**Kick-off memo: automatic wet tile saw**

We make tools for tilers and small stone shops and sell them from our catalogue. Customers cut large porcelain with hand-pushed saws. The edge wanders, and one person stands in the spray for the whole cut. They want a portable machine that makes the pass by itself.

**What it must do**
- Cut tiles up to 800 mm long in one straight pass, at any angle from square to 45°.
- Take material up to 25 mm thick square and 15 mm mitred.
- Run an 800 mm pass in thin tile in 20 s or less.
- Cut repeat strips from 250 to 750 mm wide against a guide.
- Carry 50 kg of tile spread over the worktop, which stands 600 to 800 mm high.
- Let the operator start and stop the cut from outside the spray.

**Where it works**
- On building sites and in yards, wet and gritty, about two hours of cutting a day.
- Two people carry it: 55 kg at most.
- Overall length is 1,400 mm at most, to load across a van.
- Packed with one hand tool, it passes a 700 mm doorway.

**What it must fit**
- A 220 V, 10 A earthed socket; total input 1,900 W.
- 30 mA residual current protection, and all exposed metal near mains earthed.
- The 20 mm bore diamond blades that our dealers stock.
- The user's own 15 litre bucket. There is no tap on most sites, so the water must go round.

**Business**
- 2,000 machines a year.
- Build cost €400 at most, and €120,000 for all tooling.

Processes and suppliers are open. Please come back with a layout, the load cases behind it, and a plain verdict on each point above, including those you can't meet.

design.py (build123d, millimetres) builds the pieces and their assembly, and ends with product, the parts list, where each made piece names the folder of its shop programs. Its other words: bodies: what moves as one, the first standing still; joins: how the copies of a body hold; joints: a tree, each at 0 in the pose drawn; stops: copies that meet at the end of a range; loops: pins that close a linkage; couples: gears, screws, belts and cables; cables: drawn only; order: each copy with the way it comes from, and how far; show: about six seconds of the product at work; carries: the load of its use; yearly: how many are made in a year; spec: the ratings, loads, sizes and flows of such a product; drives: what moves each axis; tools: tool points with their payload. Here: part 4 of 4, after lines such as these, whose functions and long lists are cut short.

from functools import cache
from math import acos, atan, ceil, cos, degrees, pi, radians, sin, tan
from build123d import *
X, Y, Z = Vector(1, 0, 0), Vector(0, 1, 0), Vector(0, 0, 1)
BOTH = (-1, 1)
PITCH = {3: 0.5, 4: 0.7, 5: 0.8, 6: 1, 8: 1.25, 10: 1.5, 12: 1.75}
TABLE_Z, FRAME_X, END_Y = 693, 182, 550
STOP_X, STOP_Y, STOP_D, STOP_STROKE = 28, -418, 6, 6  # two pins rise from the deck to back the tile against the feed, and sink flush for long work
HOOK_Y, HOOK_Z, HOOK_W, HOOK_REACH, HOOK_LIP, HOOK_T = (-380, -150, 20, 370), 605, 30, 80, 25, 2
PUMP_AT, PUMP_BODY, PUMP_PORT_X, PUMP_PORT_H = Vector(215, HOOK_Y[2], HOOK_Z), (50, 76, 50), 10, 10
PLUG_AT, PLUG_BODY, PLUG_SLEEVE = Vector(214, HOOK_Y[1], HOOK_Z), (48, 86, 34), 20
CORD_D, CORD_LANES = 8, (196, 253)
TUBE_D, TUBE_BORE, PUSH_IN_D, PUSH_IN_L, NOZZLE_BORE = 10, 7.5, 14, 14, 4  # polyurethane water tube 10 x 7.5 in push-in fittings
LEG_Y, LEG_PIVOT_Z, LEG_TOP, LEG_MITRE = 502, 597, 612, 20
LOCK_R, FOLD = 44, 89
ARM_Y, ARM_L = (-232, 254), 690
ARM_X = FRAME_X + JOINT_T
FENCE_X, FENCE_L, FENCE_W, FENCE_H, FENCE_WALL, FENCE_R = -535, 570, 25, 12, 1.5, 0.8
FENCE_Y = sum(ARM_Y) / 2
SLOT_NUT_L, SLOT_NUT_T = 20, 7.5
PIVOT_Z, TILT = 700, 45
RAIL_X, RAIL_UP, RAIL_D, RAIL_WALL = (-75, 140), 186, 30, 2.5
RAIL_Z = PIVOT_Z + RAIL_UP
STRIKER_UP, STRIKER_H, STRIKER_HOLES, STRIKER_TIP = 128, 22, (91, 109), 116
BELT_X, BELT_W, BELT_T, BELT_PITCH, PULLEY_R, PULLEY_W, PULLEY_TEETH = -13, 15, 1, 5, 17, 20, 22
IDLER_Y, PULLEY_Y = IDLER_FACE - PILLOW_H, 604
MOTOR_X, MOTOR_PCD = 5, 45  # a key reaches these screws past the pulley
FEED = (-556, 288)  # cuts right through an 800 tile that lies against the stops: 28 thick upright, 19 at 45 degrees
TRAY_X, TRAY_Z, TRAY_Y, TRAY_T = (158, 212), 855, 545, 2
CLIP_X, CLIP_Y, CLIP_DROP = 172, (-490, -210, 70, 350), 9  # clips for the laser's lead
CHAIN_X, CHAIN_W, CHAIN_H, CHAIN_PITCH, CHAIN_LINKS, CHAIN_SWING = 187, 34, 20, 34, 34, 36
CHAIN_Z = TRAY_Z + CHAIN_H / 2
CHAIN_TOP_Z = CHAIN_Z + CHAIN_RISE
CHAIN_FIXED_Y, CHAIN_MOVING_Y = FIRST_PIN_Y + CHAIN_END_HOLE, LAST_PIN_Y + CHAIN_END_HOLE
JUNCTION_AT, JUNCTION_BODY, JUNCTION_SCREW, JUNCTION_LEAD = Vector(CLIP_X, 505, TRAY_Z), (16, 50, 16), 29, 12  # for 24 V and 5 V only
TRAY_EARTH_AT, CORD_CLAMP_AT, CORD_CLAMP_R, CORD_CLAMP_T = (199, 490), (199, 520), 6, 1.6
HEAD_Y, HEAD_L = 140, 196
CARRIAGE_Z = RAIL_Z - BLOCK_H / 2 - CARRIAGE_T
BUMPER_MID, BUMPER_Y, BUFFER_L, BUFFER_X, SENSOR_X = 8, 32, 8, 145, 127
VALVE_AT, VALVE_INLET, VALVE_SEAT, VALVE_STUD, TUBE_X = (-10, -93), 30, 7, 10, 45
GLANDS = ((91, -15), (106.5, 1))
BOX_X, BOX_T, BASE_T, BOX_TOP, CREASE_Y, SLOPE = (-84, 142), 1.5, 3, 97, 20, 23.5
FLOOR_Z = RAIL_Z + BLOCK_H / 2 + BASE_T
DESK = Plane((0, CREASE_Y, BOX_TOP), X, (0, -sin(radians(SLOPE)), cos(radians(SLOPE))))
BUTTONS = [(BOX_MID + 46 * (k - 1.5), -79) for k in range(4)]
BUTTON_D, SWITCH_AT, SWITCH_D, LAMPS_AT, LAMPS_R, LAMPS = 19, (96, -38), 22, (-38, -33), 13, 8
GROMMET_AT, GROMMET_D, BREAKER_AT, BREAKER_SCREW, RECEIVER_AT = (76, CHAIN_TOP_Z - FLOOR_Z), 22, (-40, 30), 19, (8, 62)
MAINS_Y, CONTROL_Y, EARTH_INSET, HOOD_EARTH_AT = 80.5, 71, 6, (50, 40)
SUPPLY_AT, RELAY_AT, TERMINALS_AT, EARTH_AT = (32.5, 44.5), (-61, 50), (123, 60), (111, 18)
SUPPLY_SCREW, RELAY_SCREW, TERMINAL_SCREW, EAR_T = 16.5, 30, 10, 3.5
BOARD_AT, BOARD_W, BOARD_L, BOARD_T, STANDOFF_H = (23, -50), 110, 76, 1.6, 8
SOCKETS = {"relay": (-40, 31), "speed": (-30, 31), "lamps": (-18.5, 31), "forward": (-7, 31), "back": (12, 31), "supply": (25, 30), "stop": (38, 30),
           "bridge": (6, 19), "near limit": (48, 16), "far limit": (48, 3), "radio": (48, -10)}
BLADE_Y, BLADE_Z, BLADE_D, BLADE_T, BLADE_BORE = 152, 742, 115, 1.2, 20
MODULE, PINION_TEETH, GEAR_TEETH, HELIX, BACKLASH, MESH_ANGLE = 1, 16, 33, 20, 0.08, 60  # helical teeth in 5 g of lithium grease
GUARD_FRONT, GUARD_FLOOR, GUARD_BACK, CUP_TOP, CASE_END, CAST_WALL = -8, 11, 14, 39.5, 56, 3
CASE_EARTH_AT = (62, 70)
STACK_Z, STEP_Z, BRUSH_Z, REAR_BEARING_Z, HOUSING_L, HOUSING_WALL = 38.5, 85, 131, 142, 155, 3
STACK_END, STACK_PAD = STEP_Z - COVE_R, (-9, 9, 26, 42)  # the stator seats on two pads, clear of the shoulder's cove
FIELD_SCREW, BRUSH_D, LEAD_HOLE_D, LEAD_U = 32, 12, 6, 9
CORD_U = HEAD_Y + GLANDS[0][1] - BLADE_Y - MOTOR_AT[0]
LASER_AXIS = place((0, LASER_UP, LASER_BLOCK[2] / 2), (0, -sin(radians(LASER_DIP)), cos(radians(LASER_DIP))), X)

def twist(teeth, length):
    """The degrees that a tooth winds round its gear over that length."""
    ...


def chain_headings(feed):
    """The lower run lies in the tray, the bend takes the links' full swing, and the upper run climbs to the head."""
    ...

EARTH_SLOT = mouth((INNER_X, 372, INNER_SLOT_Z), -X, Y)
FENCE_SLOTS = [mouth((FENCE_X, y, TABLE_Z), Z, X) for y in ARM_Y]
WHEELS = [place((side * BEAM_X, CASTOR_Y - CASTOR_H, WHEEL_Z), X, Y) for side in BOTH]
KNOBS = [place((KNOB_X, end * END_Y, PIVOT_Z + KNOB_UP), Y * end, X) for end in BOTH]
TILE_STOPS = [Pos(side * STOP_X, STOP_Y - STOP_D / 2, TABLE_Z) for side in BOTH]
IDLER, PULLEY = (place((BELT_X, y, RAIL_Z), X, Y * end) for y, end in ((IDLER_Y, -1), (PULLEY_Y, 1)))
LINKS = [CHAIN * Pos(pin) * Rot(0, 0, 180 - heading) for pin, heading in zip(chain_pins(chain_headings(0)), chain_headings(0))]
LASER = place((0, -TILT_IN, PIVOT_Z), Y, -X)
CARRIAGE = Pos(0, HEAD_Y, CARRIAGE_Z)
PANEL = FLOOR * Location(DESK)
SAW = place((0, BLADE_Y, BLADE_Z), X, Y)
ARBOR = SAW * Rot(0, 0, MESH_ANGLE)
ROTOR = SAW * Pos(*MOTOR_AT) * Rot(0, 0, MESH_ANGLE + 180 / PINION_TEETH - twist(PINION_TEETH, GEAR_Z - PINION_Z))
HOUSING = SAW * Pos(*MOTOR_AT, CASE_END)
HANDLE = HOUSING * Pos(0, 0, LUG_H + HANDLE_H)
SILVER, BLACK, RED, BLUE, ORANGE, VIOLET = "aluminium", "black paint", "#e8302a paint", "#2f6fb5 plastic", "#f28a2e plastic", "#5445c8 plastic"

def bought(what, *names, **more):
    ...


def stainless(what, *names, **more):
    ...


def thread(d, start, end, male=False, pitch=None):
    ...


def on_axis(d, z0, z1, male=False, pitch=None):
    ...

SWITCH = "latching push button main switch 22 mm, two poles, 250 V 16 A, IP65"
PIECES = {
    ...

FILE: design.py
    **stainless("latching stop button 19 mm, break contact, 24 V 5 A, IP65", "Stop button", grams=18, threads=on_axis(BUTTON_D, 0, -24, True, 1)),
    **stainless("panel nut M19 x 1", "Button nut", grams=3, threads=on_axis(BUTTON_D, 0, 3, pitch=1)),
    **stainless(SWITCH, "Main switch", grams=45, threads=on_axis(SWITCH_D, 0, -26, True, 1)),
    **bought(SWITCH, "Main switch cap", finish="#35cf78 plastic", grams=2),
    **stainless("panel nut M22 x 1", "Main switch nut", grams=5, threads=on_axis(SWITCH_D, 0, 3, pitch=1)),
    **bought("potted ring of eight LEDs, 5 V 0.1 W, serial input, self-adhesive", "Speed indicator", finish="#8fb4e8 plastic", grams=7),
    **bought("self-adhesive EPDM foam strip 20 x 3, cut to length", "Deck seal", "Hood seal", material="foam", finish="black rubber", grams=2),
    **bought("self-adhesive EPDM foam strip 5 x 5, cut to length", "Cheek seal", material="foam", finish="black rubber", grams=0.5),
    **bought("self-adhesive cable clip 16 x 16", "Cable clip", material="PA6", finish="black plastic", grams=1),
    **bought("rubber grommet 22 with three holes, 3, 7 and 8", "Grommet", material="rubber EPDM", finish="black rubber", grams=1),
    **bought("push-in rubber grommet with one flange, 10 x 14", "Carriage grommet", material="rubber EPDM", finish="black rubber", grams=1),
    **bought("rubber damping grommet 8 x 12, with one flange 5 thick", "Trough grommet", material="rubber EPDM", finish="black rubber", grams=2),
    **bought("rubber strain relief grommet 6 x 10", "Cord grip", material="rubber EPDM", finish="black rubber", grams=1),
    **bought("rubber sealing sleeve 4 x 6 x 3", "Lead seal", material="silicone", finish="black rubber", grams=0.1),
    **bought("remote control receiver 433 MHz 5 V, in a sealed plastic puck", "Remote receiver", material="ABS", finish="black plastic", grams=14,
             threads=on_axis(12, 0, -8, True, 1.5)),
    **bought("panel thermal circuit breaker (resettable fuse) 250 V 10 A", "Overload breaker", finish="black plastic", grams=40,
             threads=[thread(3, (side * BREAKER_SCREW, 0, 0), (side * BREAKER_SCREW, 0, -7)) for side in BOTH]),
    **bought("enclosed power supply 230 V to 24 V 4.5 A, 129 x 97 x 30", "Power supply", finish=SILVER, grams=340,
             threads=[thread(3, (0, side * SUPPLY_SCREW, 0), (0, side * SUPPLY_SCREW, 6)) for side in BOTH]),
    **bought("flange relay, two poles 250 V 30 A, coil 24 V", "Spindle relay", finish="black plastic", grams=80),
    **bought("terminal block, five poles, 300 V 20 A", "Terminal block", material="PA6 V0", finish="white plastic", grams=30),
}


# ---------------------------------------------------------------- order of assembly

def some(name, *numbers):
    return [f"{name}-{k}" for k in numbers]


def first(name, count):
    return some(name, *range(1, count + 1))


def pair(name, *ks):
    """The two copies that belong to the k-th plate, leg or block."""
    return some(name, *[2 * k + i for k in ks for i in (-1, 0)])


def one(*names):
    return [f"{name}-1" for name in names]


def rings(name):
    return one(f"{name} bearing inner ring", f"{name} bearing outer ring")


def put(copies, way=None, travel=40, **more):
    return {"put": copies, **({"from": list(way), "travel": travel} if way else {}), **more}


def group(name, steps, way, travel=60, **more):
    return [{"group": name, "steps": steps}, put([f"@{name}"], way, travel, **more)]


def copies_in(steps):
    return [c for step in steps for c in (copies_in(step["steps"]) if "group" in step else step["put"]) if c[0] != "@"]


def crossbar_steps(k):
    steps = [put(some("Crossbar", k))] + ([put(pair("Deck nut", k - 2), X, 300)] if k > 2 else [])
    for plate, way in ((2 * k - 1, -X), (2 * k, X)):
        steps += [put(some("Crossbar plate", plate), way), put(pair("Crossbar end screw", plate), way)]
    return steps


def castor_steps(k):
    return [put(some("Wheel bracket", k)), put([f"{name}-{k}" for name in ("Castor fork", "Castor axle", "Wheel hub", "Wheel tyre")], -Y),
            put(pair("Castor screw", k), Y), *[put(some("Castor nut", n), path=[[0, -7, 0], list(way * 40)]) for n, way in ((2 * k - 1, -Z), (2 * k, Z))]]


def leg_frame_steps(k):
    steps = crossbar_steps(k)
    for n, way in ((2 * k - 1, -X), (2 * k, X)):
        leg_steps = [put(some("Leg", n)), put(pair("Crossbar nut", n), -Z, 270), put(some("Leg nut", n), Z, 90), put(some("Foot cap", n), -Z)]
        if k == 1:
            leg_steps += [put(some("Wheel bracket nut", n), Z, 90), *group(f"castor {n}", castor_steps(n), -way), put(some("Wheel bracket screw", n), -way)]
        steps += [*group(f"leg {n}", leg_steps, way), put(pair("Crossbar screw", n), -way)]
    return steps


def leg_pivot_steps(k):
    steps = []
    for n, way in ((2 * k - 1, -X), (2 * k, X)):
        steps += [put(some("Leg sleeve", n), way, 60), put(some("Leg pivot bolt", n), way, 70), *[put(some("Leg pivot washer", n - 2), -way)] * (k == 2),
                  put(some("Leg pivot nut", n), -way), put(some("Leg screw", n), way)]
    return steps


def arm_steps(k):
    out = -X if k < 3 else X
    steps = [put(some("Front arm", k)), put(some("Prop nut", k) + some("Fence nut", k), out, 380)] if k < 3 else [put(some("Rear arm", k - 2)), put(some("Prop nut", k), out, 140)]
    steps += [put(some("Arm plate", k), -out), put(pair("Arm end screw", k), -out), put(some("Arm cap", k), out), put(pair("Arm cap screw", k), out)]
    return [*group(f"arm {k}", steps, out), put(pair("Arm screw", k), out)]


def prop_steps(k):
    return group(f"prop {k}", [put(some("Prop tube", k)), put(some("Tube insert", 2 * k - 1), -Z), put(some("Tube insert", 2 * k), Z), put(some("Prop stud", k), Z),
                               *group(f"foot {k}", [put(some("Levelling pad", k) + some("Levelling stem", k)), put(some("Levelling nut", k), Z)], -Z)], -Z, 20)


def beam_steps(k):
    nuts = pair("Crossbar nut", 4 + k, 6 + k) + pair("Corner nut", 2 * k - 1, 2 * k) + pair("Arm nut", 2 * k - 1, 2 * k) + some("Trough nut", k)
    nuts += (one("Frame earth nut") + first("Hook nut", 4)) * (k == 2)
    return [put(some("Side beam", k)), put(nuts, Y, 2 * END_Y)]


def block_steps(k):
    along, steps = Y if k < 3 else -Y, [put(some("Bearing block", k)), put(some("Linear bush", k), Y, 80)]
    for end, way in ((2 * k - 1, along), (2 * k, -along)):
        steps += [put(some("Wiper", end), way), put(some("Bush keeper", end), way), put(pair("Keeper screw", end), way)]
    return group(f"block {k}", steps, Y, END_Y)


def rail_steps(k):
    return group(f"rail {k}", [put(some("Rail", k)), put(some("Rail plug", k), -Y), put(some("Rail plug", k + 2), Y), *block_steps(2 * k - 1), *block_steps(2 * k)], -Y)

SAW_STEPS = [
    put(one("Gear case")), put(some("Earth washer", 5), -X), put(some("Earth stud", 5), -X), put(some("Earth nut", 5), X, 60),
    *group("spindle", [put(one("Bearing box")), put(one("O-ring"), X), put(one("Spindle seal"), X), put(rings("Main"), X), put(one("Spindle"), -X, 60),
                       put(one("Gear key"), Plane(ARBOR).x_dir), put(one("Gear"), X), put(one("Gear circlip"), X), put(rings("Tail"), X)], -X),
    put(first("Bearing box screw", 2), -X), put(one("Saw hanger"), Z, 70), put(first("Gear case screw", 3), X, 60),
    *group("armature", [put(one("Saw motor rotor")), put(rings("Fan"), -X), put(rings("Rear"), X), put(one("Bearing boot"), X), put(one("Pinion key"), Plane(ROTOR).x_dir),
                        put(one("Pinion"), -X), put(one("Pinion circlip"), -X)], X, lead=360 / twist(PINION_TEETH, 1), at=list(ROTOR.position)),
    *group("field", [put(one("Motor housing")), put(one("Saw motor stator"), -X, 120), put(first("Stator screw", 2), -X, 110), put(one("Lead seal"), Z)], X, 170),
    put(one("Short housing screw"), X),
    *group("handle", [put(one("Inner handle")), put(one("Trigger switch", "Cord grip"), X), put(one("Outer handle"), X), put(first("Handle screw", 2), X)], X, 150),
    put(first("Long housing screw", 2), X, 120), put(one("Brush holder", "Carbon brush", "Brush cap"), -Y), put(["Brush holder-2", "Carbon brush-2", "Brush cap-2"], Y),
    put(one("Inner flange"), -X), put(one("Blade core", "Diamond rim"), -X), put(one("Outer flange"), -X), put(one("Blade bolt"), -X),
    put(one("Guard cover", "Splash flap"), -X), put(first("Guard screw", 4), -X),
]
CARRIAGE_STEPS = [
    *group("carriage", [put(one("Carriage plate")), put(first("Carriage grommet", 2), Z), put(some("Earth washer", 4), -Z), put(some("Earth stud", 4), -Z), put(some("Earth nut", 4), Z)], -Z),
    put(first("Carriage screw", 8), -Z),  # the blocks already ride on the bolted rails, which line them up
    *group("buffers", [put(one("Buffer bracket")), *[put(some(name, k), way) for name in ("Buffer", "Limit switch", "Limit switch nut") for k, way in ((1, -Y), (2, Y))]], -Z),
    put(first("Buffer bracket screw", 2), -Z), *group("saw unit", SAW_STEPS, -Z), put(first("Hanger screw", 4), Z), put(first("Hanger nut", 4), -Z, 10),
    put(one("Water valve", "Hose adapter", "Hose bead", "Hose fork", "Front jointed hose", "Rear jointed hose") + first("Nozzle", 2), -Z), put(one("Valve nut"), Z),
]
BASE_STEPS = [
    put(one("Box base")), put(first("Standoff", 4), -Z), put(some("Earth washer", 2), -Z), put(some("Gland", 2, 3) + some("Earth stud", 2), -Z), put(some("Gland nut", 2, 3) + some("Earth nut", 2), Z),
    put(one("Power supply", "Spindle relay", "Terminal block", "Control board"), Z), put(first("Supply screw", 2), -Z), put(first("Fitting screw", 4) + first("Board screw", 4), Z),
]
HOOD_STEPS = [
    put(one("Box hood")), put(one("Front cheek"), -X), put(one("Rear cheek"), X), put(one("Chain duct"), X), put(one("Panel"), DESK.z_dir),
    put(one("Grommet", "Remote receiver"), X, 20), put(some("Gland nut", 4) + one("Overload breaker"), -X, 10), put(first("Breaker screw", 2), X),
    put(first("Push button", 3) + one("Stop button"), DESK.z_dir), put(one("Main switch", "Main switch cap"), DESK.z_dir),
    put(first("Button nut", 4) + one("Main switch nut", "Speed indicator"), -DESK.z_dir),
    put(some("Earth washer", 3), X), put(some("Earth stud", 3), X), put(some("Earth nut", 3), -X), put(first("Hood seal", 2), -Z), put(first("Cheek seal", 2), -Z),
]
BOX_STEPS = [
    put(one("Belt clamp"), X, 30), put(first("Belt clamp screw", 4), Z, 18),
    *group("box base", BASE_STEPS, Z), put(first("Base screw", 8), Z),
    *group("hood", HOOD_STEPS, Z, 110), put(pair("Hood screw", 1), -X), put(pair("Hood screw", 2), X),
]
BRIDGE_STEPS = [
    put(some("Tilt plate", 2)), *rail_steps(1), *rail_steps(2),
    *group("laser fork", [put(one("Tilt plate")), put(one("Laser holder"), Y), put(first("Laser holder screw", 2), -Y),
                          put(one("Line laser"), Plane(LASER * LASER_AXIS).z_dir), put(one("Laser set screw"), Z)], -Y),
    put(first("Rail spacer", 2), -Y), put(first("Thick washer", 2), Y),
    *group("idler end", [put(one("Idler bracket")), put(one("Long striker"), Y), put(pair("Striker screw", 1), Y), put(pair("Striker nut", 1), -Y),
                         *group("idler", [put(one("Idler shaft")), put(one("Pulley"), X, 50), put(one("Pulley screw"), -Y),
                                          *[put([f"Pillow {name}-{k}" for name in ("block", "outer ring", "inner ring")], way) for k, way in ((1, -X), (2, X))],
                                          put(first("Pillow set screw", 2), -Y)], -Y),
                         put(first("Pillow screw", 4), -Y), put(first("Pillow nut", 4), Y)], X, 80),
    put(first("Long rail bolt", 2), -Y, 60),
    *group("drive end", [put(one("Drive bracket")), put(one("Short striker"), -Y), put(pair("Striker screw", 2), -Y), put(pair("Striker nut", 2), Y),
                         *group("feed motor", [put(one("Motor angle")), put(one("Feed gearmotor", "Gearmotor shaft"), X), put(first("Gearmotor screw", 4), -X),
                                               put(some("Pulley", 2), -X), put(some("Pulley screw", 2), Y)], Y),
                         put(first("Motor angle screw", 4), -Y), put(first("Motor angle nut", 4), Y, 7)], X, 80),
    put(first("Short rail bolt", 2), Y, 80),
    *CARRIAGE_STEPS,
    put(one("Belt pad"), Z), put(one("Belt"), in_place="threaded"),  # an open length whose ends meet in the clamp, drawn as a loop
    *BOX_STEPS,
    *group("drive cover", [put(one("Drive cover")), put(one("Gland"), X), put(one("Gland nut"), -X)], Y, 90), put(first("Drive cover screw", 2), Z),
    *group("tray", [put(one("Chain tray")), put(one("Junction box", "Cord clamp", "Earth washer"), Z), put(first("Junction screw", 2) + one("Earth stud", "Cord clamp screw"), Z),
                    put(first("Junction nut", 2) + one("Earth nut", "Cord clamp nut") + first("Cable clip", 4), -Z)], X),
    put(first("Tray screw", 4), -X, 20), put(first("Tray nut", 4), X, 8),
    put(one("Fixed chain end", "Moving chain end"), X, 60), put(pair("Chain screw", 1), -Z), put(pair("Chain screw", 2), Z),
    *[put([link], in_place="opened") for link in first("Chain link", CHAIN_LINKS)],  # the chain comes as one length and snaps onto its ends
]
ORDER = [
    *beam_steps(1), *group("bearer 1", crossbar_steps(3), X), *group("bearer 2", crossbar_steps(4), X), put(pair("Crossbar screw", 5, 7), X),
    *group("rear beam", beam_steps(2), X), put(pair("Crossbar screw", 6, 8), -X), put(one("Frame earth lug"), -X), put(one("Frame earth screw"), -X),
    put(one("Deck"), Z), put(first("Deck screw", 4), Z),
    *[put(some("Tile stop body", k) + some("Tile stop pin", k), -Z) for k in (1, 2)],
    *group("trough", [put(one("Trough")), put(some("Trough grommet", 1), -X), put(some("Trough grommet", 2), X)], Y, 180),
    put(some("Trough screw", 1), X), put(some("Trough screw", 2), -X),
    put(one("Deck cap"), Z), put(first("Deck cap screw", 2), Y),
    *[step for k, way in ((1, -Y), (2, Y)) for step in (*group(f"end plate {k}", [put(some("End plate", k)), put(some("Weld nut", k), -way)] + [put(one("Deck seal"), Y)] * (k == 1), way),
                                                        put(pair("End plate washer", 2 * k - 1, 2 * k), way), put(pair("End plate screw", 2 * k - 1, 2 * k), way))],
    put(some("Corner plate", 1, 3), -X), put(pair("Corner screw", 1, 2), -X), put(some("Corner plate", 2, 4), X), put(pair("Corner screw", 3, 4), X),
    *group("wheel legs", leg_frame_steps(1), -Z, 100), *group("trough legs", leg_frame_steps(2), -Z, 100),
    *leg_pivot_steps(1), *leg_pivot_steps(2),
    *group("drain", [put(one("Drain hose")), put(one("Hose clip"), Z)], -Z, 35),
    *group("bridge", BRIDGE_STEPS + [put(some("Pivot bush", 1), Y, 15), put(some("Pivot bush", 2), -Y, 15)], Z, 120), put(first("Friction washer", 2), -Z, 60),
    *[put(some(name, k), way) for k, way in ((1, -Y), (2, Y)) for name in ("Pivot washer", "Pivot bolt", "Knob washer", "Tilt knob")],
    *[put(some("Pivot nut", k), path=[list(way * 20), [0, 0, 15], [-250, 0, 0]]) for k, way in ((1, Y), (2, -Y))],
    *[step for k in range(1, 5) for step in arm_steps(k)], *prop_steps(1), *prop_steps(2), *prop_steps(3), *prop_steps(4),
    put(first("Cord hook", 4), X), put(first("Hook screw", 4), X), put(one("Pump", "Mains plug"), Z, 100),
    *group("fence", [put(one("Fence")), put(some("Fence plug", 1), -Y), put(some("Fence plug", 2), Y)], Z), put(first("Fence sleeve", 2), Z), put(first("Fence lever", 2), Z),
]

# ---------------------------------------------------------------- bodies

TURNING = {
    "front wheel": one("Wheel hub", "Wheel tyre"),
    "rear wheel": ["Wheel hub-2", "Wheel tyre-2"],
    "idler": one("Idler shaft", "Pulley", "Pulley screw") + first("Pillow inner ring", 2) + first("Pillow set screw", 2),
    "drive pulley": ["Gearmotor shaft-1", "Pulley-2", "Pulley screw-2"],
    "spindle": one("Spindle", "Main bearing inner ring", "Tail bearing inner ring", "Gear", "Gear key", "Gear circlip",
                   "Inner flange", "Blade core", "Diamond rim", "Outer flange", "Blade bolt"),
    "armature": one("Saw motor rotor", "Fan bearing inner ring", "Rear bearing inner ring", "Pinion", "Pinion key", "Pinion circlip"),
    **{f"chain link {k}": some("Chain link", k) for k in range(2, CHAIN_LINKS)},
}


def apart_from(copies, *others):
    return [c for c in copies if not any(c in other for other in (*others, *TURNING.values()))]


BLOCK_STEPS = [step for k in range(1, 5) for step in block_steps(k)]
HEAD = apart_from(copies_in(BLOCK_STEPS + CARRIAGE_STEPS + BOX_STEPS) + one("Belt pad", "Moving chain end") + pair("Chain screw", 2) + some("Chain link", CHAIN_LINKS))
BODIES = {
    "table": one("Deck"),
    "wheel legs": apart_from(copies_in(leg_frame_steps(1) + leg_pivot_steps(1))),
    "trough legs": copies_in(leg_frame_steps(2) + leg_pivot_steps(2)),
    "bridge": apart_from(copies_in(BRIDGE_STEPS), HEAD),
    "head": HEAD,
    "fence": one("Fence") + first("Fence plug", 2) + first("Fence nut", 2) + first("Fence sleeve", 2),
    **{f"{body} {k}": some(name, k) for body, name in (("knob", "Tilt knob"), ("lever", "Fence lever"), ("tile stop", "Tile stop pin")) for k in (1, 2)},
    **TURNING,
}


def joint(name, kind, on, moves, at, axis, span=None, **more):
    return {"name": name, "type": kind, "on": on, "moves": moves, "at": list(at), "axis": list(axis), **({"range": list(span)} if span else {}), **more}


def chain_swings(feed):
    headings = chain_headings(feed)
    return [after - before for before, after in zip(headings, headings[1:])]


def chain_joint(k):
    """The links hang on the bridge up to the closing pin, and on the head beyond it."""
    way, swing = 1 if k < CLOSING_PIN else -1, chain_swings(0)[k]
    return joint(f"chain pin {k}", "hinge", *CHAIN_BODIES[k:k + 2][::way], CHAIN_PINS[k], -X * way, (round(-swing, 3), round(CHAIN_SWING - swing, 3)), limp=True)


def run(seconds, feed, **others):
    count, steps = ceil(abs(feed[1] - feed[0]) / 10), []
    for n in range(1, count + 1):
        move = {name: start + (end - start) * n / count for name, (start, end) in {"feed": feed, **others}.items()}
        swings = zip(chain_swings(move["feed"]), chain_swings(0))
        move.update({f"chain pin {k}": round(now - drawn, 3) for k, (now, drawn) in enumerate(swings) if k != CLOSING_PIN})
        steps.append({"move": move, "seconds": seconds / count})
    return steps


CHAIN_BODIES = ["bridge", *[f"chain link {k}" for k in range(2, CHAIN_LINKS)], "head"]
CHAIN_PINS, CLOSING_PIN = [at.position for at in LINKS[1:]], 23
FENCE_RANGE = (-ARM_X - ARM_L + SLOT_NUT_L / 2 - FENCE_X, -ARM_X - SLOT_NUT_L / 2 - FENCE_X)


# ---------------------------------------------------------------- cables and water tube

def course(d, *route):
    """Straight runs joined by bends. A name in the route is the body that carries what follows."""
    corners, body = [], None
    for item in route:
        if isinstance(item, str):
            body = item
        else:
            corners.append((body, Vector(item)))
    ways = [(b[1] - a[1]).normalized() for a, b in zip(corners, corners[1:])]
    through = [(*corners[0], ways[0])]
    for (body, at), before, after in zip(corners[1:], ways, ways[1:]):
        lead = 3.4 * d * tan(radians(before.get_angle(after)) / 2)
        through += [(body, at - before * lead, before), (body, at + after * lead, after)]
    through.append((*corners[-1], ways[-1]))
    return [[body, list(at), list(way)] for body, at, way in through]


def cable(d, finish, *route):
    return {"d": d, "finish": finish, "through": course(d, *route)}


def chained(d, finish, before, lane, turn, after, inset=0):
    """A cable that keeps its lane through the drag chain, inset toward the middle of the bend, and turns off behind the head."""
    x, top = CHAIN_X + lane, CHAIN_TOP_Z - inset
    links = [[body, list((at * Pos(CHAIN_PITCH / 2, -inset, lane)).position), list(Plane(at).x_dir)] for body, at in zip(CHAIN_BODIES, LINKS)]
    return {"d": d, "finish": finish, "through": course(d, *before, (x, CHAIN_FIXED_Y, CHAIN_Z + inset)) + links
            + course(d, "head", (x, CHAIN_MOVING_Y, top), (x, HEAD_Y + turn, top), *after)}


def in_box(x, y, z):
    return x, HEAD_Y + y, FLOOR_Z + z


def onto(x, y, z, over):
    """Down onto a terminal in the control box."""
    return in_box(x, y, over), in_box(x, y, z)


def off(x, y, z, over):
    return onto(x, y, z, over)[::-1]


def socket(name, over, pin=0):
    return onto(BOARD_AT[0] + SOCKETS[name][0] + pin, BOARD_AT[1] + SOCKETS[name][1], STANDOFF_H - BASE_T + BOARD_T, over)


def behind_panel(at, depth, pin=0):
    return [(PANEL * Pos(at[0] + pin, at[1], -z)).position for z in (depth, depth + 11)]


def in_handle(u, v, z=0):
    return (HANDLE * Pos(u, v, z)).position


def at_junction(y, z=0):
    return JUNCTION_AT + (0, y, z)


WIRE = "black rubber"
CONTROL_LANE, MAINS_LANE, EARTH_LANE, WATER_LANE = -9.5, -1.5, 2.5, 8
STOWED_Z, CLAMPED_Z = HOOK_Z + PUMP_PORT_H, TRAY_Z + CORD_CLAMP_R
PUMP_LEAD, PUMP_OUTLET = (PUMP_AT + (side * PUMP_PORT_X, PUMP_BODY[1] / 2, PUMP_PORT_H) for side in BOTH)
CABLES = [
    chained(CORD_D, WIRE, ["table", (PLUG_AT.X, PLUG_AT.Y - PLUG_BODY[1] / 2 - PLUG_SLEEVE, STOWED_Z), (PLUG_AT.X, -250, STOWED_Z), (CORD_LANES[0], -340, HOOK_Z + 4.5),
            *[(x, -435, HOOK_Z + 4.5) for x in CORD_LANES], (CORD_LANES[1], 595, HOOK_Z + 4.5), (0, 595, 598),
            "bridge", (0, 595, 722), (100, 595, 735), (CHAIN_X, 595, 800), (CHAIN_X, 595, CLAMPED_Z), (CHAIN_X, 480, CLAMPED_Z), (CHAIN_X + MAINS_LANE, 440, CHAIN_Z)],
            MAINS_LANE, MAINS_Y, onto(112, MAINS_Y, 14, GROMMET_AT[1])),  # mains, 3 x 1.5 of drag chain grade, in one length from the plug
    cable(5, WIRE, "head", *off(131, 38, 14, 33), in_box(131, -16, 33)),  # to the breaker
    cable(5, WIRE, "head", *off(126, -25, BREAKER_AT[1] + 14, 66), in_box(105.5, -13, 66)),  # breaker to main switch
    cable(5, WIRE, "head", in_box(101, 4, 66), *onto(116, 40, 14, 66)),  # main switch to the switched terminals
    cable(5, WIRE, "head", *off(116, 60, 14, 42), *onto(84, 4, 18, 42)),  # to the 24 V supply
    cable(5, WIRE, "head", *off(131, 62, 14, 50), *onto(-64, 62, 28, 50)),  # to the relay
    cable(6, WIRE, "head", *off(-64, 38, 28, 54), in_box(*GLANDS[0], 42), in_handle(CORD_U, 76)),  # relay to the handle
    *[cable(2.5, WIRE, "head", in_handle(CORD_U, 76, 1.4 * side), in_handle(CORD_U, 67, 3.5 * side), in_handle(-64, 67, 3.5 * side)) for side in BOTH],  # to the locked-on trigger
    cable(4, WIRE, "head", in_handle(-64, 65), in_handle(LEAD_U, 65), in_handle(LEAD_U, 22)),  # trigger to the field coils
    *[cable(2, WIRE, "head", *[(HOUSING * Pos(27 * side, 0, z)).position for z in (STACK_END + 16, BRUSH_Z - BRUSH_D / 2)]) for side in BOTH],  # field to brushes
    cable(3, "green plastic", "head", *off(123, 38, 14, 26), *onto(*EARTH_AT, 7, 26)),  # earth of the box's base
    cable(3, "green plastic", "head", *off(119, HOOD_EARTH_AT[0], 14, HOOD_EARTH_AT[1]), in_box(BOX_X[1] - 10, *HOOD_EARTH_AT)),  # earth of the hood
    cable(3, "green plastic", "head", in_box(*EARTH_AT, -5), (CARRIAGE * Pos(*EARTH_AT, 10)).position),  # earth of the carriage
    cable(3, "green plastic", "head", *[(EARTH_AT[0], y, CARRIAGE_Z - 2) for y in (HEAD_Y + EARTH_AT[1] + 3, BLADE_Y + CASE_EARTH_AT[0])],
          *[(SAW * Pos(*CASE_EARTH_AT, z)).position for z in (50, GUARD_BACK + 7)]),  # earth of the gear case
    *[cable(2, finish, "head", *off(48 + 2.4 * pin, 4, 18, 32), *socket("supply", 32, pin)) for finish, pin in (("red plastic", -2), (WIRE, 2))],
    cable(2, WIRE, "head", *off(-54, 28, 28, 38), *socket("relay", 38)),
    *[cable(1.4, WIRE, "head", *behind_panel(at, 23, 4 * side), *socket(name, 28, side)) for at, name in zip(BUTTONS, ("speed", "forward", "back")) for side in BOTH],
    *[cable(2, "red plastic", "head", *behind_panel(BUTTONS[3], 23, 4 * side), *socket("stop", 33, 4 * side)) for side in BOTH],
    cable(2, WIRE, "head", *behind_panel(LAMPS_AT, 7.5), *socket("lamps", 45)),
    cable(2, WIRE, "head", in_box(134, *RECEIVER_AT), in_box(120, *RECEIVER_AT), in_box(108, -12, 25), *socket("radio", 25)),
    *[cable(2.5, WIRE, "head", *[(SENSOR_X, HEAD_Y + BUMPER_MID + end * y, PIVOT_Z + STRIKER_UP) for y in (BUMPER_Y - 18, 3)],
            *off(GLANDS[1][0], GLANDS[1][1] + 1.3 * end, -72, 17), in_box(104 + 3 * end, -40 - 6 * end, 17), *socket(name, 17)) for end, name in zip(BOTH, ("near limit", "far limit"))],
    chained(7, WIRE, ["bridge", at_junction(-25, CHAIN_H / 2), at_junction(-37, CHAIN_H / 2), (CHAIN_X + CONTROL_LANE, 440, CHAIN_Z)],
            CONTROL_LANE, CONTROL_Y, [in_box(29, CONTROL_Y, GROMMET_AT[1]), *socket("bridge", 60)]),  # control, 8 x 0.34 (AWG 22), which the XH contacts take
    cable(5, WIRE, "bridge", at_junction(25, 11), at_junction(35, 11), (204, 568, 882), (204, PULLEY_Y, RAIL_Z), (MOTOR_X + 124, PULLEY_Y, RAIL_Z)),  # feed motor and encoder
    cable(3, WIRE, "bridge", at_junction(-JUNCTION_LEAD), *[(CLIP_X, y, TRAY_Z - TRAY_T - CLIP_DROP) for y in (JUNCTION_AT.Y - JUNCTION_LEAD, -538)],
          (168, -540, 808), (115, -546, 802), (70, -542, 752), (36, -523, 760), (6, -523, 770)),  # laser
    cable(4, WIRE, "table", PUMP_LEAD, (PUMP_LEAD.X, 577, STOWED_Z - 6), (8, 577, 607),
          "bridge", (8, 577, 720), (100, 577, 733), (146, 577, 798), (JUNCTION_AT.X, 577, 802), at_junction(JUNCTION_LEAD, -49), at_junction(JUNCTION_LEAD)),  # pump
    cable(3, "green plastic", "table", EARTH_SLOT.position + (-2, 0, -8), (132, 372, 602), (14, 573, 602),
          "bridge", (14, 573, 718), (100, 573, 731), (147, 573, 795), (TRAY_EARTH_AT[0], 572, 798), (*TRAY_EARTH_AT, 815), (*TRAY_EARTH_AT, TRAY_Z - 10)),  # earth of the table
    chained(3, "green plastic", ["bridge", (*TRAY_EARTH_AT, TRAY_Z + 3), (CHAIN_X + EARTH_LANE, 450, CHAIN_Z + EARTH_INSET)],
            EARTH_LANE, GROMMET_AT[0], onto(123, GROMMET_AT[0], 14, GROMMET_AT[1] - EARTH_INSET), EARTH_INSET),  # earth of the bridge
    chained(TUBE_D, "#a9dcc8 plastic", ["table", PUMP_OUTLET, (PUMP_OUTLET.X, 585, STOWED_Z), (0, 585, 598),
            "bridge", (0, 585, 722), (100, 585, 735), (140, 585, 792), (208, 585, 796), (208, 585, CHAIN_Z), (208, 474, CHAIN_Z), (CHAIN_X + WATER_LANE, 438, CHAIN_Z)],
            WATER_LANE, 78, [in_box(CHAIN_X + WATER_LANE, 106, -4), in_box(115, 106, -4), in_box(TUBE_X, 106, -20), in_box(TUBE_X, VALVE_AT[1], -20),
                       *[(x, HEAD_Y + VALVE_AT[1], CARRIAGE_Z - VALVE_INLET) for x in (TUBE_X, VALVE_AT[0] + VALVE_SEAT)]]),  # water
]

product = {
    "name": "Automatic wet tile bridge saw 800",
    "yearly": 2000,
    "pieces": PIECES,
    "bodies": BODIES,
    "joins": [
        *[[f"Weld nut-{k}", f"End plate-{k}", "weld"] for k in (1, 2)],  # projection welds
        *[[f"Rail plug-{k}", f"Rail-{2 - k % 2}", "weld"] for k in range(1, 5)],  # TIG, dressed flush
        ["Front cheek-1", "Box hood-1", "weld"], ["Rear cheek-1", "Box hood-1", "weld"], ["Chain duct-1", "Rear cheek-1", "weld"],  # TIG
        # caps, grommets, boot and hose are of rubber, and are stretched or squeezed into place by hand
        *[[f"Foot cap-{k}", f"Leg-{k}", "press"] for k in range(1, 5)],
        *[[f"Tube insert-{k}", f"Prop tube-{(k + 1) // 2}", "press"] for k in range(1, 9)],
        *[[f"Fence plug-{k}", "Fence-1", "press"] for k in (1, 2)],
        *[[f"Linear bush-{k}", f"Bearing block-{k}", "press"] for k in range(1, 5)],
        *[[f"Wiper-{k}", f"Bearing block-{(k + 1) // 2}", "press"] for k in range(1, 9)],
        *[[f"Standoff-{k}", "Box base-1", "press"] for k in range(1, 5)],  # self-clinching: the sheet flows into their undercut
        *[[f"Carriage grommet-{k}", "Carriage plate-1", "press"] for k in (1, 2)], ["Grommet-1", "Rear cheek-1", "press"],
        *[[f"Brush holder-{k}", "Motor housing-1", "press"] for k in (1, 2)],
        *[[copy, f"{seat}-1", "press"] for name, *seats in (("Main", "Spindle", "Bearing box"), ("Tail", "Spindle", "Gear case"), ("Fan", "Saw motor rotor", "Gear case"),
                                                            ("Rear", "Saw motor rotor", "Bearing boot")) for copy, seat in zip(rings(name), seats)],
        ["Bearing boot-1", "Motor housing-1", "press"], ["Lead seal-1", "Motor housing-1", "press"],
        ["Spindle seal-1", "Bearing box-1", "press"], ["Pinion-1", "Saw motor rotor-1", "press"],
        ["Chain link-1", "Fixed chain end-1", "snap"], [f"Chain link-{CHAIN_LINKS}", "Moving chain end-1", "snap"],  # snapped hinges that stay straight
        ["Drain hose-1", "Trough-1", "press"], ["Hose clip-1", "Drain hose-1", "clamp"],
        ["Mains plug-1", "Cord hook-2", "rests"], ["Pump-1", "Cord hook-3", "rests"],
        *[[copy, "Box hood-1", "glue"] for copy in one("Speed indicator", "Panel") + first("Hood seal", 2)],  # self-adhesive, as are the next
        *[[copy, "Chain tray-1", "glue"] for copy in first("Cable clip", 4)], ["Deck seal-1", "End plate-1", "glue"],
        ["Cheek seal-1", "Front cheek-1", "glue"], ["Cheek seal-2", "Rear cheek-1", "glue"],
    ],
    "joints": [
        joint("tilt", "hinge", "table", "bridge", (0, 0, PIVOT_Z), -Y, (0, TILT), after={"knob 1": 180, "knob 2": 180}, holds_by=["Knob washer-1", "Tilt plate-1"]),
        joint("feed", "slide", "bridge", "head", (RAIL_X[0], HEAD_Y, RAIL_Z), Y, FEED),
        joint("spindle", "hinge", "head", "spindle", SAW.position, X),
        joint("armature", "hinge", "head", "armature", ROTOR.position, X),
        joint("drive pulley", "hinge", "bridge", "drive pulley", PULLEY.position, X),
        joint("idler", "hinge", "bridge", "idler", IDLER.position, X),
        joint("fence", "slide", "table", "fence", (FENCE_X, FENCE_Y, TABLE_Z), X, FENCE_RANGE, after={"lever 1": 120, "lever 2": 120}, holds_by=["Fence-1", "Front arm-1"]),
        *[joint(f"lever {k}", "screw", "fence", f"lever {k}", at.position, Z, (0, 180), pitch=PITCH[8]) for k, at in enumerate(FENCE_SLOTS, 1)],
        *[joint(f"knob {k}", "screw", "table", f"knob {k}", at.position, Plane(at).z_dir, (0, 360), pitch=PITCH[10]) for k, at in enumerate(KNOBS, 1)],
        *[joint(f"tile stop {k}", "slide", "table", f"tile stop {k}", at.position, Z, (0, STOP_STROKE), holds_by=[f"Tile stop pin-{k}", f"Tile stop body-{k}"])
          for k, at in enumerate(TILE_STOPS, 1)],
        # to fold a leg frame, its two lock screws are slackened and that end is lifted; the pivot bolts stay tight. The second frame stops on the first
        joint("wheel legs", "hinge", "table", "wheel legs", (0, -LEG_Y, LEG_PIVOT_Z), X, (0, FOLD), holds_by=["Leg screw-1", "Corner plate-1"]),
        joint("trough legs", "hinge", "table", "trough legs", (0, LEG_Y, LEG_PIVOT_Z), -X, (0, FOLD), holds_by=["Leg screw-3", "Corner plate-3"]),
        *[joint(name, "hinge", "wheel legs", name, at.position, X) for name, at in zip(("front wheel", "rear wheel"), WHEELS)],
        *[chain_joint(k) for k in range(CHAIN_LINKS - 1) if k != CLOSING_PIN],
    ],
    "loops": [{"between": CHAIN_BODIES[CLOSING_PIN:CLOSING_PIN + 2], "at": list(CHAIN_PINS[CLOSING_PIN]), "axis": list(X)}],
    "stops": [
        *[{"joint": "tilt", "at": at, "between": ["Tilt plate-1", "Tilt knob-1"]} for at in (0, TILT)],
        # the limit switches stop the head some 2 mm before its buffers touch
        {"joint": "feed", "at": FEED[0], "between": ["Buffer-1", "Long striker-1"]},
        {"joint": "feed", "at": FEED[1], "between": ["Buffer-2", "Short striker-1"]},
        {"joint": "fence", "at": FENCE_RANGE[0], "between": ["Fence nut-1", "Arm cap-1"]},
        {"joint": "fence", "at": FENCE_RANGE[1], "between": ["Fence nut-1", "Arm plate-1"]},
        *[{"joint": f"tile stop {k}", "at": at, "between": [f"Tile stop pin-{k}", f"Tile stop body-{k}"]} for k in (1, 2) for at in (0, STOP_STROKE)],
        *[{"joint": name, "at": at, "between": between} for at in (0, FOLD)
          for name, between in (("wheel legs", ["Leg screw-1", "Corner plate-1"]), ("trough legs", ["Leg screw-3", "Corner plate-3"]))],
    ],
    "couples": [
        {"follows": "armature", "drive": "spindle", "ratio": -GEAR_TEETH / PINION_TEETH, "between": ["Pinion-1", "Gear-1"]},  # it is the armature that drives
        # it is the pulley that drives, and the belt pulls the clamp along
        {"follows": "drive pulley", "drive": "feed", "ratio": 360 / (BELT_PITCH * PULLEY_TEETH), "between": ["Pulley-2", "Belt clamp-1"], "belt": "Belt-1"},
        {"follows": "idler", "drive": "drive pulley", "between": ["Pulley-1", "Pulley-2"], "belt": "Belt-1"},
    ],
    "drives": [
        {"joint": "feed", "by": ["Feed gearmotor-1", "Gearmotor shaft-1"], "rated": 200, "peak": 400, "speed": 50},
        {"joint": "spindle", "by": ["Saw motor stator-1", "Saw motor rotor-1"], "rated": 0.9, "peak": 2.2, "speed": 13000 * 6},
    ],
    "tools": [{"on": "Diamond rim-1", "at": [0, BLADE_Y, BLADE_Z - BLADE_D / 2], "payload_kg": 0}],
    # 220 V, 9 A: plug with 30 mA residual current breaker, cord through the chain, 10 A overload breaker, main switch;
    # then the 24 V supply, and the relay that feeds the saw motor, whose stator is shut in its insulating housing.
    # Earth: from the cord's terminal to a stud each on box base, hood, carriage and gear case, and back through the chain to tray and table.
    # 24 V, 4.5 A: from the supply to the board, and to both limit switches (inputs "near limit" and "far limit").
    # 24 V drive rail, 4 A, through the stop button: the H-bridge of the feed motor (1.3 A, limited to 2.6 A), the pump's switch (1.3 A) and the relay's coil.
    # 5 V, 0.5 A, from the board's converter: controller, buttons, lamps, receiver, Hall encoder and laser.
    # Feed motor, encoder, pump and laser are reached by the control cable, which parts in the junction box; no mains enters there.
    # The leads' terminals and plugs, their ties, and the slack that lets the hood lift off are left out
    "cables": CABLES,
    "order": ORDER,
    "show": [
        {"move": {"tile stop 1": STOP_STROKE, "tile stop 2": STOP_STROKE}, "seconds": 0.2},
        *run(0.8, feed=(0, 280), tilt=(0, 0), spindle=(0, 720)),
        *run(2.5, feed=(280, -552), tilt=(0, 0), spindle=(720, 2880)),
        {"move": {"knob 1": 180, "knob 2": 180}, "seconds": 0.3},
        *run(1.2, feed=(-552, 200), tilt=(0, TILT)),
        {"move": {"knob 1": 0, "knob 2": 0}, "seconds": 0.3},
        *run(1.6, feed=(200, -300), tilt=(TILT, TILT), spindle=(2880, 4320)),
    ],
    "carries": [{"on": ["Deck-1", "Front arm-1", "Front arm-2", "Rear arm-1", "Rear arm-2"], "newtons": 500}],
    "spec": {"grams": 46600, "volts": 220, "watts": 1900},
}
